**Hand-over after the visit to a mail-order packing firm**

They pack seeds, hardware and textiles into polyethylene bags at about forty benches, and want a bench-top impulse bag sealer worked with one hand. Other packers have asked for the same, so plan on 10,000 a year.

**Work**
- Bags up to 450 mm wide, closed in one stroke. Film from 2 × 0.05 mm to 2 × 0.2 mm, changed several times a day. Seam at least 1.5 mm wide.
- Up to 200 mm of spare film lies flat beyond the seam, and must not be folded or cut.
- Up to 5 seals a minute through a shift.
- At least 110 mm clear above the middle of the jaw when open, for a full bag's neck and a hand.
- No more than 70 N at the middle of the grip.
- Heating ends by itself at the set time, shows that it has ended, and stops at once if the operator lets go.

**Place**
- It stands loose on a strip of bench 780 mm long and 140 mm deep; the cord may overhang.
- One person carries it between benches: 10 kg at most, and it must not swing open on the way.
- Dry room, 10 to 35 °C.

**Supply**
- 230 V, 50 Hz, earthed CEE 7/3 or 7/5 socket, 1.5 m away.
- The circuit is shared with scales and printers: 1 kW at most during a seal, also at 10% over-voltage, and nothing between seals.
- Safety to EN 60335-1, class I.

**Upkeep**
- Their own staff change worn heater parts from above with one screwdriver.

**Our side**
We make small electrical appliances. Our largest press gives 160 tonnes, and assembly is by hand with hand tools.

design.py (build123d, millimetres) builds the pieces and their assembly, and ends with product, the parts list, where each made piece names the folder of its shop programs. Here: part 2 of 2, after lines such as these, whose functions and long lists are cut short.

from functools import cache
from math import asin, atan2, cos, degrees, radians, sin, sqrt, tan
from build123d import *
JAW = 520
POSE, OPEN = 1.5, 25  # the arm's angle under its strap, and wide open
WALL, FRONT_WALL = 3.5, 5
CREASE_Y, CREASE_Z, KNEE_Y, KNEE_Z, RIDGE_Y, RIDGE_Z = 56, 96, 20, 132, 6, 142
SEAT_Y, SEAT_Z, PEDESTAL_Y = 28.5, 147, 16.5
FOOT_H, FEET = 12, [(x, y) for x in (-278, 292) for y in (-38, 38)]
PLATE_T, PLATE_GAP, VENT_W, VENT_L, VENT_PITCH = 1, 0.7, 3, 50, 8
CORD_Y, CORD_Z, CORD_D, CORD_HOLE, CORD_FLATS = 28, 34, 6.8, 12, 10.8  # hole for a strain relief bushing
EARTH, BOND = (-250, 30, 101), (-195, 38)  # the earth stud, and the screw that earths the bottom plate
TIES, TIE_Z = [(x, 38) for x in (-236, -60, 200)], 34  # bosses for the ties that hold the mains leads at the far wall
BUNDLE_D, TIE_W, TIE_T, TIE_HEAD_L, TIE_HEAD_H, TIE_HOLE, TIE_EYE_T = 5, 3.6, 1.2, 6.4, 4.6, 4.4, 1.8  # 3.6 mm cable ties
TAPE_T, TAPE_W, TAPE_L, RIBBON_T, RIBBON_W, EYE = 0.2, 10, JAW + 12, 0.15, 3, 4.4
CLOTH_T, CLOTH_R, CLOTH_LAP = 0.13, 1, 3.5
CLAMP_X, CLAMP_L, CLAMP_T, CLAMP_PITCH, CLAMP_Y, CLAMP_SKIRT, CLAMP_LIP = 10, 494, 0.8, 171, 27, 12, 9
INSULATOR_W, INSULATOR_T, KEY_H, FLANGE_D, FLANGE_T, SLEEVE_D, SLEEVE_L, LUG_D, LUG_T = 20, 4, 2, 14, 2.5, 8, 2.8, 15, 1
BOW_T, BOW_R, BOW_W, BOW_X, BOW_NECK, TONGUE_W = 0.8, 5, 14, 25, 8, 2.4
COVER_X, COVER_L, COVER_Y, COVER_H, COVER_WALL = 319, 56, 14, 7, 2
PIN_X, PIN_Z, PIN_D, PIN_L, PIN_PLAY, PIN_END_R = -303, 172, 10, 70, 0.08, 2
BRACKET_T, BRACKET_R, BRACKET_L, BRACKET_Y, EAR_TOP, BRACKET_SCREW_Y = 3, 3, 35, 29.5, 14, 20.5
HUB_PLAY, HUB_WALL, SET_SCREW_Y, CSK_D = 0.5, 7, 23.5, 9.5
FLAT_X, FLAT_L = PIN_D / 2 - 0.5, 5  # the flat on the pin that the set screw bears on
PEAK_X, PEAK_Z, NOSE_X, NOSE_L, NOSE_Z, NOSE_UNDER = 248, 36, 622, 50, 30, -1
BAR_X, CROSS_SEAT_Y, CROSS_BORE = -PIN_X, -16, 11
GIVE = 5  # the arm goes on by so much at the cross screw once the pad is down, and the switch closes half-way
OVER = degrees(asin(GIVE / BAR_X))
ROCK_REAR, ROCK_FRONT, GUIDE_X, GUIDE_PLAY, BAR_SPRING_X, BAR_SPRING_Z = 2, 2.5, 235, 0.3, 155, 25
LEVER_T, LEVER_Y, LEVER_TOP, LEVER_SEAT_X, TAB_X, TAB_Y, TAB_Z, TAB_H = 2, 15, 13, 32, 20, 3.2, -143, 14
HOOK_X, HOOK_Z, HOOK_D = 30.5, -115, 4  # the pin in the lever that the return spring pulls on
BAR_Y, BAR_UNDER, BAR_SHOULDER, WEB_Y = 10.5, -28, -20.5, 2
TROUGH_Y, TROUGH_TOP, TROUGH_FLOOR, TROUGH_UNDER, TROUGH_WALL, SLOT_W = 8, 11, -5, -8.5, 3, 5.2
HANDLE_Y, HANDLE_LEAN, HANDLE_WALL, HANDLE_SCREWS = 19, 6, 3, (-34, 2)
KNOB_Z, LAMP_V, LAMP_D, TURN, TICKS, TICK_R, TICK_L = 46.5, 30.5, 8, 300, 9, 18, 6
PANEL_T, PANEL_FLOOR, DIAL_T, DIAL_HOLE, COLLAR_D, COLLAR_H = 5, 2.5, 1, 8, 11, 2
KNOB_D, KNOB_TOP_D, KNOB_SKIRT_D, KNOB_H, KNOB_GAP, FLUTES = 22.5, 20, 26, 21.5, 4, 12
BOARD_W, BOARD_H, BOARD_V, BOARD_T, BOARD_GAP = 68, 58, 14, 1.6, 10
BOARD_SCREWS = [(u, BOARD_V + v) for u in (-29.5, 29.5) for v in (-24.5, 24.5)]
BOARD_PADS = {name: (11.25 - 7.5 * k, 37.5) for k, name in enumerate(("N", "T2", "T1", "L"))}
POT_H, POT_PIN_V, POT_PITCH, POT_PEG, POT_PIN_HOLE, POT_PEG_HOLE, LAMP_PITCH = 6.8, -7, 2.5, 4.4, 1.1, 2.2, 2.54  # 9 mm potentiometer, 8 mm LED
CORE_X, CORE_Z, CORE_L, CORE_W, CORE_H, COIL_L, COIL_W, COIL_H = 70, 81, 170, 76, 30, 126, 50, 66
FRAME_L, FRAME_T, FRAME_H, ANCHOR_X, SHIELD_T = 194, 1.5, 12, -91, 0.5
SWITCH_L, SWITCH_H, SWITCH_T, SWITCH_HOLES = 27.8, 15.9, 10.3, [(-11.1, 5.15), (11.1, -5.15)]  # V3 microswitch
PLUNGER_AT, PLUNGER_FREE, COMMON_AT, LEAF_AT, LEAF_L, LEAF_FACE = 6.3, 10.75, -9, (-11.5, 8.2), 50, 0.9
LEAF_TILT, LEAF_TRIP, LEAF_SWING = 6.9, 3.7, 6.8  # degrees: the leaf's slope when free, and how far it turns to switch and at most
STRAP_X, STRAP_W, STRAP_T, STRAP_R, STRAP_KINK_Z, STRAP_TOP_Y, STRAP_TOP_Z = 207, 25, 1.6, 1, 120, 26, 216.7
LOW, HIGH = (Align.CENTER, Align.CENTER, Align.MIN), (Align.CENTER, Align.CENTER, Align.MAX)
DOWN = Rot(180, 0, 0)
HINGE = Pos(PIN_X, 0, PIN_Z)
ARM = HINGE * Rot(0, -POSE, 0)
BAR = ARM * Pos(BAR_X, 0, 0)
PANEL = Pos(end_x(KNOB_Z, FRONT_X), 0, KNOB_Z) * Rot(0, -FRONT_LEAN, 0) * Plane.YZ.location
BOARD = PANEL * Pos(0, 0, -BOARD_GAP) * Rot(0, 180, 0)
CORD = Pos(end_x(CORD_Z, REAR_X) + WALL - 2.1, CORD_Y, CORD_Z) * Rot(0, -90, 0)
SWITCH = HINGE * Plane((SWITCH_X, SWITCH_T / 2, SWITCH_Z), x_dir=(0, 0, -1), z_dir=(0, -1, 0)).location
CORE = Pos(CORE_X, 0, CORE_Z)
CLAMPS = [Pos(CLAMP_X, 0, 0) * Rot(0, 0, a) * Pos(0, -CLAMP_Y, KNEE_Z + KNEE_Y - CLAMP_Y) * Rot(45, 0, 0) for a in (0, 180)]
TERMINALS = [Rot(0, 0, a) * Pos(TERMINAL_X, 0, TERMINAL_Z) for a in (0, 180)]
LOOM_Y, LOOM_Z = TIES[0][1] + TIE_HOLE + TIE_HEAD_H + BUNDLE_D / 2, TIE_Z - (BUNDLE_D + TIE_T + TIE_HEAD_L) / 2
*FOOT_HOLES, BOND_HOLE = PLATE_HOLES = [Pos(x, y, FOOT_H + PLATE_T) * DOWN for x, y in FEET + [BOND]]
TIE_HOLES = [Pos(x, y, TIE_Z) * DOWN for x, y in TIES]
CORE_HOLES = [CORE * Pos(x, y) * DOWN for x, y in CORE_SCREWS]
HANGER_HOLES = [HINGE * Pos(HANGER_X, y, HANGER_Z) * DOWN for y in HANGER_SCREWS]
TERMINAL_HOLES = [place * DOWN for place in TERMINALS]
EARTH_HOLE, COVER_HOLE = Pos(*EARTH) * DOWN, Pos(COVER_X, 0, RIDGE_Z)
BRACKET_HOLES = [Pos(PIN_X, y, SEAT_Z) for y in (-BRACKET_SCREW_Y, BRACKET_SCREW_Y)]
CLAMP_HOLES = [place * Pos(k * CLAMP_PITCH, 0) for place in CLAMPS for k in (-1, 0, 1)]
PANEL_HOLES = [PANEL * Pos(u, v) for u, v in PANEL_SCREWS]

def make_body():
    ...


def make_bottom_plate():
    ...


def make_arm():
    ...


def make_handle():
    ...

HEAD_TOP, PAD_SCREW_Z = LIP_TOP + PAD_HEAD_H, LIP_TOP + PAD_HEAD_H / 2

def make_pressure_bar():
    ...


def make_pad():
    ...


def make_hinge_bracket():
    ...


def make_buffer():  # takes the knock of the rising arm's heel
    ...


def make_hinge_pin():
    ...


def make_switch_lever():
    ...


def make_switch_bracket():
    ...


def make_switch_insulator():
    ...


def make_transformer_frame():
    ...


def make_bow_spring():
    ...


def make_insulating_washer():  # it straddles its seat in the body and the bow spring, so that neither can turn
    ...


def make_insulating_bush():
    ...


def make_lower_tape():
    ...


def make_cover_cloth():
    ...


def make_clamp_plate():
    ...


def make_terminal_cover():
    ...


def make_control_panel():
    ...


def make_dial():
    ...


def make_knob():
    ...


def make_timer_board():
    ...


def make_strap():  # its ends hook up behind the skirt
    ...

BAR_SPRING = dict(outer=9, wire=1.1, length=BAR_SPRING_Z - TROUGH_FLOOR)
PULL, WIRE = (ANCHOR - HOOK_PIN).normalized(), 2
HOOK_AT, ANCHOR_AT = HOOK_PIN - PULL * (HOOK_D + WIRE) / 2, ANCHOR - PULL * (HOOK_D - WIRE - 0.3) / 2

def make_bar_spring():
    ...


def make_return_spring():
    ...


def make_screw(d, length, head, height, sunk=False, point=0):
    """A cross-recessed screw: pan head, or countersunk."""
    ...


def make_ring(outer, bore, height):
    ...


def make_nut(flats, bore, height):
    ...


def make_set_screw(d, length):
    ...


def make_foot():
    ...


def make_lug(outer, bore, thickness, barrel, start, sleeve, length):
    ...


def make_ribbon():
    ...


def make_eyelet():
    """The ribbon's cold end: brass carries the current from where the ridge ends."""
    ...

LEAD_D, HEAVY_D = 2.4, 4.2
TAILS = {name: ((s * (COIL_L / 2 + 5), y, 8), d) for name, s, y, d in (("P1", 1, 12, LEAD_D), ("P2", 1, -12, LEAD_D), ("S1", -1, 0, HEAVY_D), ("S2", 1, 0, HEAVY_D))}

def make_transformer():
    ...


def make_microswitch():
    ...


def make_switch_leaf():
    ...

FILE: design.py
def make_potentiometer():
    with BuildPart() as pot:
        Box(9.8, 11, POT_H, align=LOW)
        with Locations((0, POT_PIN_V + 1.5, 3)):
            Box(8.5, 4, 1.6)
        with Locations(*[(k * POT_PITCH, POT_PIN_V, 3) for k in (-1, 0, 1)]):
            Box(0.9, 0.5, 6.5, align=HIGH)
        with Locations((-POT_PEG, 0), (POT_PEG, 0)):
            Box(0.8, 1.8, 3.5, align=HIGH)
        with Locations((0, 0, 1)):
            Cylinder(3.06, POT_H, align=LOW, mode=Mode.SUBTRACT)
    return pot.part


def make_pot_shaft():
    with BuildPart() as shaft:
        with Locations((0, 0, 15)):
            Cylinder(3, 15 + BOARD_GAP - 1.2, align=HIGH)
            Box(1, 10, 7, align=HIGH, mode=Mode.SUBTRACT)
            with PolarLocations(3, 18, start_angle=10):
                Box(0.5, 0.4, 7, align=HIGH, mode=Mode.SUBTRACT)
    return shaft.part


def make_lamp():
    with BuildPart() as lamp:
        Cylinder(LAMP_D / 2, 10, align=LOW)
        fillet(lamp.edges().sort_by(Axis.Z)[-1], LAMP_D / 2 - 0.1)
        Cylinder(LAMP_D / 2 + 0.6, 2, align=HIGH)
        with GridLocations(LAMP_PITCH, 0, 2, 1):
            Box(0.5, 0.5, BOARD_GAP + 3, align=HIGH)
    return lamp.part


def make_cord_bushing():
    with BuildPart() as bushing:
        with BuildSketch(Plane.XZ):
            Polygon((0, 0), (0, -9.6), (5.1, -9.6), (6.5, -2.5), (5.9, -2.5), (5.9, 0), align=None)
        revolve()
        Box(20, CORD_FLATS - 0.2, 20, mode=Mode.INTERSECT)
        Cylinder(7.5, 6.4, align=LOW)
        Hole(CORD_D / 2)
    return bushing.part


def make_cable_tie(head_w, eye=False):
    """Drawn tight round leads that run along y, its tail cut off; with or without a screw eye."""
    r, outer = BUNDLE_D / 2, BUNDLE_D / 2 + TIE_T
    with BuildPart() as tie:
        with Locations((-r - TIE_T / 2, 0, -r)):
            Box(TIE_HEAD_L, head_w, TIE_HEAD_H, align=HIGH)
        fillet(tie.edges().filter_by(Axis.Z), TIE_HEAD_L / 5)
        with BuildSketch(Plane.XZ):
            for size, mode in ((outer, Mode.ADD), (r, Mode.SUBTRACT)):
                Circle(size, mode=mode)
                Rectangle(size, size, align=Align.MAX, mode=mode)
        extrude(amount=TIE_W / 2, both=True)
        if eye:
            with BuildSketch(Plane.YZ.offset(LOOM_Z - TIE_Z)), Locations((0, -r - TIE_HEAD_H - TIE_HOLE)):
                Circle(TIE_HOLE)
                Rectangle(1.4 * TIE_HOLE, TIE_HOLE + 1, align=(Align.CENTER, Align.MIN))
                Circle(TIE_HOLE / 2, mode=Mode.SUBTRACT)
            extrude(amount=TIE_EYE_T)
    return tie.part


PLUG_R, PLUG_L = 19.75, 62
PLUG = Pos(-120, 120, PLUG_R) * Rot(0, -90, 0)


def make_plug():
    """CEE 7/7."""
    with BuildPart() as plug:
        with BuildSketch(Plane.XZ):
            Polygon((0, 0), (18.4, 0), (18.4, 17.5), (PLUG_R, 17.5), (PLUG_R, 21.5), (9, 38), (6.4, 38), (5, PLUG_L), (0, PLUG_L), align=None)
        revolve()
        with GridLocations(0, 40.4, 1, 2):
            Box(9, 10, 17.5, align=LOW, mode=Mode.SUBTRACT)
        with GridLocations(19, 0, 2, 1):
            Cylinder(2.4, 19, align=HIGH)
    return plug.part


if __name__ == "__main__":
    def up(places, z):
        return [place * Pos(0, 0, z) for place in places]

    m5, m4 = (lambda length: make_screw(5, length, 9.5, 3.7)), (lambda length: make_screw(4, length, 8, 3.1))
    ACROSS = Rot(90, 0, 0)
    LUG_Z = INSULATOR_T + BOW_T
    BUSH_Z = LUG_Z + LUG_T + FLANGE_T
    LUGS = [place * Rot(0, 0, 180) for place in up(TERMINAL_HOLES, LUG_Z)]
    EARTHS = [EARTH_HOLE * Pos(0, 0, 0.75), BOND_HOLE * Pos(0, 0, PLATE_T)]
    EARTH_LUG = EARTH_HOLE * Rot(0, 0, -135)  # it points at the far wall, away from the lever
    CORD_TIE = Pos(-309, CORD_Y + 10, CORD_Z - 3)  # binds the switched lead to the cord's cores, behind the lever
    EYE_TIES = [Plane((x, LOOM_Y, LOOM_Z), x_dir=(0, 0, -1), z_dir=(0, 1, 0)).location for x, _ in TIES]
    NOSE = ARM * Pos(NOSE_X, 0, NOSE_Z)
    BAR_SPRINGS = [BAR * Pos(x, 0, TROUGH_FLOOR) for x in (-BAR_SPRING_X, BAR_SPRING_X)]
    SWITCH_SCREWS = [SWITCH * Pos(x, y) for x, y in SWITCH_HOLES]
    assembly = Compound(children=[
        Location() * make_body(),  # Body-1
        Pos(0, 0, FOOT_H) * make_bottom_plate(),  # Bottom plate-1
        *[Pos(x, y) * make_foot() for x, y in FEET],  # Foot
        *[p * m4(12) for p in up(FOOT_HOLES, PLATE_T + 3.4)],  # Foot screw
        HINGE * make_hinge_bracket(),  # Hinge bracket-1
        *[p * make_screw(5, 12, 9.3, 0, sunk=True) for p in up(BRACKET_HOLES, BRACKET_T - 0.1)],  # Bracket screw
        Pos(PIN_X, 0, SEAT_Z + BRACKET_T) * make_buffer(),  # Buffer-1
        ARM * make_arm(),  # Arm-1
        ARM * ACROSS * make_hinge_pin(),  # Hinge pin-1
        ARM * Rot(0, -90, 0) * Pos(0, SET_SCREW_Y, FLAT_X + 8) * make_set_screw(4, 8),  # Set screw-1
        ARM * make_switch_lever(),  # Switch lever-1
        ARM * Pos(HOOK_X, LEVER_Y, HOOK_Z) * ACROSS * make_ring(HOOK_D, 2.4, 2 * LEVER_Y),  # Spring pin-1
        Plane(HOOK_AT, x_dir=Vector(0, 1, 0).cross(PULL), z_dir=PULL).location * make_return_spring(),  # Return spring-1
        NOSE * make_handle(),  # Handle-1
        *[NOSE * Pos(x, 0, -WALL) * DOWN * make_screw(4.2, 19, 8, 3.5, point=3.4) for x in HANDLE_SCREWS],  # Handle screw
        BAR * make_pressure_bar(),  # Pressure bar-1
        BAR * make_pad(),  # Pad-1
        BAR * Pos(0, BAR_Y + 0.5, PAD_SCREW_Z) * Rot(-90, 0, 0) * make_set_screw(3, 4),  # Pad screw-1
        *[p * make_bar_spring() for p in BAR_SPRINGS],  # Bar spring
        BAR * Pos(0, CROSS_SEAT_Y, 0) * ACROSS * m5(35),  # Cross screw-1
        *[p * make_insulating_washer() for p in up(TERMINALS, -INSULATOR_T)],  # Insulating washer
        *[p * make_bow_spring() for p in TERMINALS],  # Bow spring
        *[p * make_lug(LUG_D, 8.4, LUG_T, 5.6, 13.7, 6.7, 13.5) for p in LUGS],  # Heater lug
        *[p * make_insulating_bush() for p in up(TERMINALS, -BUSH_Z)],  # Insulating bush
        *[p * make_ring(12, 4.3, 1) for p in up(TERMINAL_HOLES, BUSH_Z)],  # Terminal washer
        *[p * make_ring(7.6, 4.1, 0.9) for p in up(TERMINAL_HOLES, BUSH_Z + 1) + up(CORE_HOLES, CORE_H + FRAME_T)],  # Spring washer
        *[p * m4(16) for p in up(TERMINAL_HOLES, BUSH_Z + 1 + 0.9)],  # Terminal screw
        Pos(0, 0, RIDGE_Z) * make_lower_tape(),  # Lower tape-1
        Pos(0, 0, RIDGE_Z + TAPE_T) * make_ribbon(),  # Heating ribbon-1
        *[Rot(0, 0, a) * Pos(JAW / 2, 0, RIDGE_Z + TAPE_T) * make_eyelet() for a in (0, 180)],  # Ribbon eyelet
        Location() * make_cover_cloth(),  # Cover cloth-1
        *[p * make_clamp_plate() for p in up(CLAMPS, CLOTH_T)],  # Clamp plate
        *[p * m5(8) for p in up(CLAMP_HOLES, CLOTH_T + CLAMP_T)],  # Clamp screw
        COVER_HOLE * make_terminal_cover(),  # Terminal cover-1
        COVER_HOLE * Pos(0, 0, COVER_H - 0.1) * make_screw(5, 16, 9.3, 0, sunk=True),  # Cover screw-1
        CORE * make_transformer(),  # Transformer-1
        CORE * Pos(0, 0, -CORE_H) * make_transformer_frame(),  # Transformer frame-1
        *[p * m4(40) for p in up(CORE_HOLES, CORE_H + FRAME_T + 0.9)],  # Frame screw
        HINGE * make_switch_bracket(),  # Switch bracket-1
        *[p * m4(8) for p in up(HANGER_HOLES, FRAME_T + 0.5)],  # Switch bracket screw
        SWITCH * Pos(0, 0, -SHIELD_T) * make_switch_insulator(),  # Switch insulator-1
        SWITCH * make_microswitch(),  # Microswitch-1
        SWITCH * make_switch_leaf(),  # Microswitch leaf-1
        *[p * make_screw(3, 16, 5.6, 2.4) for p in up(SWITCH_SCREWS, SWITCH_T)],  # Switch screw
        *[p * make_nut(5.5, 3, 2.4) for p in up(SWITCH_SCREWS, -SHIELD_T - FRAME_T - 2.4)],  # Switch nut

        PANEL * make_control_panel(),  # Control panel-1
        *[p * make_screw(4, 10, 7.5, 0, sunk=True) for p in up(PANEL_HOLES, PANEL_T - 0.1)],  # Panel screw
        PANEL * Pos(0, 0, PANEL_FLOOR) * make_dial(),  # Dial-1
        PANEL * Pos(0, 0, KNOB_GAP) * make_knob(),  # Knob-1
        PANEL * Pos(0, 0, -BOARD_GAP) * make_potentiometer(),  # Potentiometer-1
        PANEL * make_pot_shaft(),  # Potentiometer shaft-1

        PANEL * Pos(0, LAMP_V) * make_lamp(),  # Lamp-1
        BOARD * make_timer_board(),  # Timer board-1
        *[BOARD * Pos(u, v, BOARD_T) * make_screw(2.9, 9.5, 5.5, 2.4, point=2.3) for u, v in BOARD_SCREWS],  # Board screw
        EARTH_LUG * make_lug(8, 4.3, 0.75, 3.3, 7, 4.3, 10),  # Earth lug-1
        *[p * make_ring(8, 4.3, 0.5) for p in EARTHS + up(HANGER_HOLES, FRAME_T)],  # Toothed washer
        *[p * m4(8) for p in up(EARTHS, 0.5)],  # Earth screw
        CORD * make_cord_bushing(),  # Cord bushing-1
        CORD_TIE * make_cable_tie(6.2),  # Cable tie-1
        *[p * make_cable_tie(8.8, eye=True) for p in EYE_TIES],  # Eye tie
        *[p * m4(8) for p in up(TIE_HOLES, TIE_EYE_T)],  # Tie screw
        PLUG * make_plug(),  # Plug-1
        Plane.YZ.offset(STRAP_X).location * make_strap(),  # Strap-1
    ])

    def point(place, x=0, y=0, z=0):
        return [round(v, 2) for v in (place * Pos(x, y, z)).position]

    def way(place, sign=1):
        return [round(sign * v, 4) for v in Plane(place).z_dir]

    def made(name, material, finish, **more):
        return {name: {"folder": name.lower().replace(" ", "_"), "material": material, "finish": finish, **more}}

    def unit(name, bought, material, finish, grams, **more):
        return {name: {"bought": bought, "material": material, "finish": finish, "grams": grams, **more}}

    def thread(male, d, pitch, z0, z1):
        return [{"male": male, "d": d, "pitch": pitch, "from": [0, 0, z0], "to": [0, 0, z1]}]

    def copies(name, count):
        return [f"{name}-{k + 1}" for k in range(count)]

    def put(names, direction, travel):
        return {"put": names, "from": direction, "travel": travel}

    def wire(d, colour, *points):
        return {"d": d, "finish": f"{colour} plastic", "through": [["frame", p] for p in points]}

    BLUE, UP, BELOW, OUT = "#3f7f96 paint", [0, 0, 1], [0, 0, -1], way(PANEL)
    OFF = [-1, 0, -0.008]  # with a hand holding the arm down, the strap sinks as it slides, and its hooks pass under the rear wall
    POT, MICRO = "9 mm snap-in board potentiometer 250k linear, 300 degrees, no bush, insulating splined shaft 6 x 25", "lever microswitch V3, long lever 50 mm, 16 A 250 V"
    RIBBON = "nichrome heating ribbon 520 x 3 x 0.15 with crimped brass eyelets, 31 V 700 W"
    PRESSED = {"lift": -POSE - OVER, "bar.slide": GIVE, "bar.turn": OVER}
    # The mains leads run behind the bosses, tied at the far wall, clear of lever and spring
    SPLIT, LOOM = point(CORD, z=-14), [-296, FEET[1][0], TIES[0][0], BOND[0], TIES[1][0], TIES[2][0] - TIE_W, TIES[2][0] + TIE_W]
    tied = {name: [point(CORD_TIE * Rot(0, a, 0), 1.3, y) for y in (-TIE_W, 0, TIE_W)] for name, a in (("L", -60), ("N", 60), ("E", 180))}
    loom = {name: tied[name] + [[x, LOOM_Y, round(LOOM_Z + s * LEAD_D / 2, 2)] for x in LOOM] for name, s in (("N", -1), ("L", 1))}
    pad = {name: [point(BOARD, u, v, 45), point(BOARD, u, v, 18)] for name, (u, v) in BOARD_PADS.items()}
    tail = {name: point(CORE, *at) for name, (at, _) in TAILS.items()}
    product = {
        "name": "Impulse bag sealer, 520 mm jaw",
        "yearly": 10000,
        "pieces": {
            **made("Body", "aluminium A380", BLUE),
            **made("Arm", "aluminium A380", BLUE),
            **made("Bottom plate", "galvanised steel DX51D", "zinc steel"),
            **made("Hinge bracket", "structural steel S355", "nickel"),
            **made("Buffer", "rubber NR", "black rubber"),
            **made("Hinge pin", "free-cutting steel 11SMnPb30", "nickel"),
            **made("Switch lever", "structural steel S355", "zinc steel"),
            **made("Return spring", "spring steel", "blackened steel"),
            **made("Handle", "PA6-GF30", "black plastic"),
            **made("Pressure bar", "aluminium 6063-T6", "aluminium"),
            **made("Pad", "silicone", "#9aa5a0 rubber"),
            **made("Bar spring", "spring steel", "blackened steel"),
            **made("Insulating washer", "bakelite", "brown plastic"),
            **made("Insulating bush", "bakelite", "brown plastic"),
            **made("Bow spring", "phosphor bronze", "nickel", flexible=True),
            **made("Clamp plate", "stainless steel 304", "#0c2440 paint"),
            **made("Terminal cover", "PBT-GF30 V0", "black plastic"),
            **made("Transformer frame", "galvanised steel DX51D", "zinc steel"),
            **made("Switch bracket", "galvanised steel DX51D", "zinc steel"),
            **made("Switch insulator", "card", "brown card"),
            **made("Control panel", "ABS V0", "black plastic"),
            **made("Dial", "ABS", "#b4c6dc plastic"),
            **made("Knob", "ABS", "black plastic"),
            **made("Timer board", "FR4", "green plastic"),
            **made("Strap", "PP", "#1c1f26 plastic", flexible=True),
            **{name: {"bought": size} for name, size in {
                "Foot screw": "ISO7045 M4x12", "Cross screw": "ISO7045 M5x35",
                "Clamp screw": "ISO7045 M5x8", "Frame screw": "ISO7045 M4x40", "Terminal screw": "ISO7045 M4x16",
                "Switch bracket screw": "ISO7045 M4x8", "Earth screw": "ISO7045 M4x8", "Tie screw": "ISO7045 M4x8",
                "Switch screw": "ISO7045 M3x16", "Switch nut": "ISO4032 M3",
                "Set screw": "ISO4026 M4x8", "Pad screw": "ISO4026 M3x4", "Handle screw": "TAPPING 4.2x19", "Board screw": "TAPPING 2.9x9.5"}.items()},
            **unit("Panel screw", "countersunk screw ISO 7046 M4 x 10", "zinc steel", "nickel", 1.1, threads=thread(True, 4, 0.7, -2, -10)),
            **unit("Cover screw", "countersunk screw ISO 7046 M5 x 16", "zinc steel", "nickel", 2.6, threads=thread(True, 5, 0.8, -2.5, -16)),
            **unit("Bracket screw", "countersunk screw ISO 7046 M5 x 12", "zinc steel", "zinc steel", 2.1, threads=thread(True, 5, 0.8, -2.5, -12)),
            **unit("Terminal washer", "large or penny washer ISO7093 M4, 12 x 1, zinc steel", "zinc steel", "zinc steel", 0.8),
            **unit("Spring pin", "spring pin 4 x 30", "spring steel", "blackened steel", 1.8),
            **unit("Foot", "screw-on rubber foot 20 x 12 for M4", "rubber", "black rubber", 4),  # its screw bears on a moulded-in steel washer
            **unit("Heating ribbon", RIBBON, "nichrome", "steel", 2, flexible=True),
            **unit("Ribbon eyelet", RIBBON, "brass", "brass", 0.2),
            **unit("Lower tape", "self-adhesive PTFE glass tape 10 x 0.2, 260 C", "PTFE-coated glass fibre", "#a5806a plastic", 2, flexible=True),
            **unit("Cover cloth", "PTFE glass cloth strip for sealer jaws, 520 x 57 x 0.13, 260 C", "PTFE-coated glass fibre", "#a5806a plastic", 8, flexible=True),
            **unit("Toothed washer", "toothed lock washer DIN 6798 M4", "spring steel", "zinc steel", 0.1),
            **unit("Spring washer", "split lock washer DIN 127 B M4", "spring steel", "zinc steel", 0.2),
            **unit("Heater lug", "crimp ring terminal M8, 4-6 mm2", "copper, tinned", "tin", 2),
            **unit("Earth lug", "crimp ring terminal M4, 0.5-1.5 mm2", "copper, tinned", "tin", 0.6),
            **unit("Transformer", "impulse sealer transformer 230 V / 31 V, 700 VA intermittent, with flying leads and thermal fuse", "steel", "#8a6a30 paint", 3000),
            **unit("Microswitch", MICRO, "pbt", "black plastic", 6.1),
            **unit("Microswitch leaf", MICRO, "stainless steel 304", "stainless steel", 1),
            **unit("Potentiometer", POT, "pbt", "black plastic", 2),
            **unit("Potentiometer shaft", POT, "pa6", "black plastic", 0.5),
            **unit("Lamp", "LED 8 mm red, 20 mA", "epoxy", "#a01820 plastic", 0.7),
            **unit("Cord bushing", "snap-in cord grip bushing for a 6.8 mm cord", "pa6", "black plastic", 1.4),
            **unit("Cable tie", "nylon cable tie, 3.6 wide, closed on a 5 mm bundle and trimmed", "pa66", "natural white nylon", 0.3),
            **unit("Eye tie", "nylon cable tie with an M4 screw eye, 3.6 wide, closed on a 5 mm bundle and trimmed", "pa66", "natural white nylon", 0.5),
            **unit("Plug", "earthed mains plug CEE 7/7 moulded on 2.5 m of 3 x 0.75 mm2, 10 A", "pvc", "black plastic", 200),
        },
        "bodies": {
            "frame": ["Body-1"],
            # The set screw bears on a flat and locks the pin in the arm; the lever is reamed to the pin, and the return spring keeps it on its seat in the arm
            "arm": ["Arm-1", "Hinge pin-1", "Set screw-1", "Switch lever-1", "Spring pin-1", "Handle-1", *copies("Handle screw", 2), "Cross screw-1",
                    *copies("Bar spring", 2)],
            "bar": ["Pressure bar-1", "Pad-1", "Pad screw-1"],
            "leaf": ["Microswitch leaf-1"],
            "knob": ["Knob-1", "Potentiometer shaft-1"],
            "strap": ["Strap-1"],
        },
        # The cross screw, set screws, bracket screws and switch nuts go in with thread locker
        "joins": [["Spring pin-1", "Switch lever-1", "press"], ["Knob-1", "Potentiometer shaft-1", "press"],
                  ["Buffer-1", "Hinge bracket-1", "glue"], ["Lower tape-1", "Body-1", "glue"], ["Dial-1", "Control panel-1", "glue"], ["Cord bushing-1", "Body-1", "snap"],
                  ["Potentiometer-1", "Timer board-1", "solder"], ["Lamp-1", "Timer board-1", "solder"]],
        "joints": [
            {"name": "strap", "type": "slide", "on": "frame", "moves": "strap", "at": [STRAP_X, 0, STRAP_TOP_Z], "axis": OFF, "range": [0, 570], "loose": True},
            {"name": "lift", "type": "hinge", "on": "frame", "moves": "arm", "at": point(HINGE), "axis": [0, -1, 0], "range": [-POSE - OVER, OPEN - POSE],
             "after": {"bar.slide": GIVE, "bar.turn": OVER}},
            {"name": "bar", "type": "turn-slide", "on": "arm", "moves": "bar", "at": point(BAR), "axis": way(ARM), "about": [0, -1, 0],
             "range": {"slide": [0, GIVE], "turn": [-ROCK_REAR, ROCK_FRONT]}, "after": {"lift": 20}},
            {"name": "switch", "type": "hinge", "on": "frame", "moves": "leaf", "at": point(SWITCH, *LEAF_AT, SWITCH_T / 2), "axis": way(SWITCH, -1), "range": [0, LEAF_SWING]},
            {"name": "time", "type": "hinge", "on": "frame", "moves": "knob", "at": point(PANEL), "axis": way(PANEL, -1), "range": [-TURN / 2, TURN / 2]},
        ],
        "stops": [{"joint": "lift", "at": OPEN - POSE, "between": ["Arm-1", "Buffer-1"]},
                  {"joint": "lift", "at": -POSE - OVER, "between": ["Pad-1", "Cover cloth-1"]},
                  *[{"joint": "bar.slide", "at": a, "between": ["Pressure bar-1", "Cross screw-1"]} for a in (0, GIVE)],
                  *[{"joint": "bar.turn", "at": a, "between": ["Pressure bar-1", "Arm-1"]} for a in (-ROCK_REAR, ROCK_FRONT)]],
        "followers": [{"joint": "switch", "between": ["Microswitch leaf-1", "Switch lever-1"], "toward": -1}],
        "springs": [{"copy": "Return spring-1", "from": ["arm", list(HOOK_AT)], "to": ["frame", list(ANCHOR_AT)]},
                    *[{"copy": name, "from": ["bar", point(p)], "to": ["arm", point(p, z=BAR_SPRING["length"])]} for name, p in zip(copies("Bar spring", 2), BAR_SPRINGS)]],
        # 0.7 m of the cord's blue core runs on inside, in one sleeve with the switched lead; the switch takes insulated push-on receptacles,
        # and the board a four-way plug
        "cables": [
            wire(CORD_D, "black", point(PLUG, z=PLUG_L), [-260, 116, 6], [-345, 90, 6], [-358, 42, 28], point(CORD, z=12), point(CORD), SPLIT),
            wire(LEAD_D, "brown", SPLIT, [-312, 14, 42], [-320, 0, 62], point(SWITCH, COMMON_AT, -SWITCH_H / 2 - 7, SWITCH_T / 2)),
            wire(LEAD_D, "green", SPLIT, *tied["E"], [-298, 51, LOOM_Z], [-286, 52, LOOM_Z], [-275, 52, LOOM_Z], [-267, 50, 40], [-267, 47, 90], point(EARTH_LUG, 16, 0, 1.65)),
            wire(LEAD_D, "blue", SPLIT, *loom["N"], [255, 0, 70], *pad["N"]),
            wire(LEAD_D, "brown", point(SWITCH, SWITCH_L / 2 + 7, -1.5, SWITCH_T / 2), [-301, 3, 33], [-307, 18, 32], *loom["L"], [255, 22, 70], *pad["L"]),
            wire(LEAD_D, "red", tail["P1"], [190, 12, 89], *pad["T1"]),
            wire(LEAD_D, "white", tail["P2"], [190, -12, 89], *pad["T2"]),
            wire(HEAVY_D, "yellow", tail["S1"], [-30, 0, 96], [-120, 0, 114], [-190, 0, 117], point(LUGS[1], 26, 0, 2.8)),
            wire(HEAVY_D, "yellow", tail["S2"], [165, 0, 98], [195, 0, 116], point(LUGS[0], 26, 0, 2.8)),
        ],
        "order": [
            put(["Body-1"], UP, 0),
            {"group": "lever", "steps": [{"put": ["Switch lever-1"]}, put(["Spring pin-1"], [0, -1, 0], 40)]},
            {"put": ["@lever"], "path": [[18, 0, 8], [4, 0, 6], [0, 0, 20], [-17, 0, 30], [0, 0, 90]]},
            {"group": "bracket", "steps": [{"put": ["Hinge bracket-1"]}, put(["Buffer-1"], UP, 50)]},
            put(["@bracket"], [-1, 0, 0], 70), put(copies("Bracket screw", 2), UP, 50),
            put(copies("Insulating washer", 2), BELOW, 130), put(copies("Bow spring", 2), BELOW, 150), put(copies("Heater lug", 2), BELOW, 130),
            put(copies("Insulating bush", 2), BELOW, 130), put(copies("Terminal washer", 2), BELOW, 130),
            put(copies("Spring washer", 2), BELOW, 130), put(copies("Terminal screw", 2), BELOW, 140),
            put(["Lower tape-1"], UP, 60),
            # The bow springs are pushed inward to hook the eyelets on
            {"put": ["Heating ribbon-1", *copies("Ribbon eyelet", 2)], "path": [[0, 0, 10], [15, 0, 0], [0, 0, 50]]},
            put(["Cover cloth-1"], UP, 60),
            *[step for k, p in enumerate(CLAMPS) for step in (put([f"Clamp plate-{k + 1}"], way(p), 60), put(copies("Clamp screw", 6)[3 * k:3 * k + 3], way(p), 60))],
            put(["Terminal cover-1"], UP, 30), put(["Cover screw-1"], UP, 30),
            {"group": "bar", "steps": [{"put": ["Pressure bar-1"]}, put(["Pad-1"], way(ARM * Rot(0, 90, 0)), JAW + 10), put(["Pad screw-1"], [0, 1, 0], 10)]},
            {"group": "arm", "steps": [{"put": ["Arm-1"]}, put(["Handle-1"], way(ARM), 40), put(copies("Handle screw", 2), way(ARM, -1), 60),
                                       put(copies("Bar spring", 2), way(ARM, -1), 60), put(["@bar"], way(ARM, -1), 60), put(["Cross screw-1"], [0, -1, 0], 50)]},
            put(["@arm"], way(ARM), 80), put(["Hinge pin-1"], [0, -1, 0], 80),  # the lever is held up to its seat by its tail meanwhile
            put(["Set screw-1"], way(ARM * Rot(0, -90, 0)), 40),  # the pin is turned until its flat faces the tapped hole
            {"group": "switch", "steps": [{"put": ["Switch bracket-1"]}, put(["Switch insulator-1"], [0, -1, 0], 20),
                                          put(["Microswitch-1", "Microswitch leaf-1"], [0, -1, 0], 30),
                                          put(copies("Switch screw", 2), [0, -1, 0], 30), put(copies("Switch nut", 2), [0, 1, 0], 20)]},
            {"put": ["@switch"], "path": [[-2, 0, 0], [0, 0, -100]]}, put(copies("Toothed washer", 4)[2:], BELOW, 110), put(copies("Switch bracket screw", 2), BELOW, 110),
            put(["Transformer-1"], BELOW, 110), put(["Transformer frame-1"], BELOW, 70), put(copies("Spring washer", 6)[2:], BELOW, 70), put(copies("Frame screw", 4), BELOW, 100),
            put(["Return spring-1"], BELOW, 110),  # hooked on the pin with the arm up, and stretched to the frame
            put(["Cord bushing-1"], [-1, 0, 0], 30), put(["Plug-1"], UP, 50),  # the bushing is squeezed on the plug's cord and goes in with it
            put(["Earth lug-1"], BELOW, 110), put(["Toothed washer-1"], BELOW, 110), put(["Earth screw-1"], BELOW, 110),
            {"put": ["Cable tie-1"], "in_place": "tied"}, put(copies("Eye tie", 3), BELOW, 40), put(copies("Tie screw", 3), BELOW, 40),
            {"group": "timer", "steps": [{"put": ["Timer board-1"]}, put(["Potentiometer-1", "Potentiometer shaft-1"], OUT, 20), put(["Lamp-1"], OUT, 20)]},
            {"group": "controls", "steps": [{"put": ["Control panel-1"]}, put(["Dial-1"], OUT, 20), put(["@timer"], way(PANEL, -1), 40),
                                            put(copies("Board screw", 4), way(PANEL, -1), 30), put(["Knob-1"], OUT, 30)]},
            put(["@controls"], OUT, 50), put(copies("Panel screw", 3), OUT, 30),
            put(["Bottom plate-1"], BELOW, 30), put(copies("Foot", 4), BELOW, 30), put(copies("Foot screw", 4), BELOW, 30),
            put(["Toothed washer-2"], BELOW, 30), put(["Earth screw-2"], BELOW, 30),
            put(["Strap-1"], OFF, 570),
        ],
        "show": [{"move": {"strap": 570}, "seconds": 1}, {"move": {"lift": OPEN - POSE}, "seconds": 1}, {"move": {"time": 75}, "seconds": 0.8},
                 {"move": {"lift": -POSE}, "seconds": 0.8}, {"move": PRESSED, "seconds": 0.4}, {"light": True, "seconds": 1}, {"light": False, "seconds": 0.5},
                 {"move": {"lift": -POSE, "bar.slide": 0, "bar.turn": 0}, "seconds": 0.3}, {"move": {"lift": OPEN - POSE}, "seconds": 0.8}],
        "spec": {"volts": 230, "watts": 700, "hot": {"Heating ribbon-1": 250}},  # only at the end of the longest pulse, 2.1 s, on thick film
    }
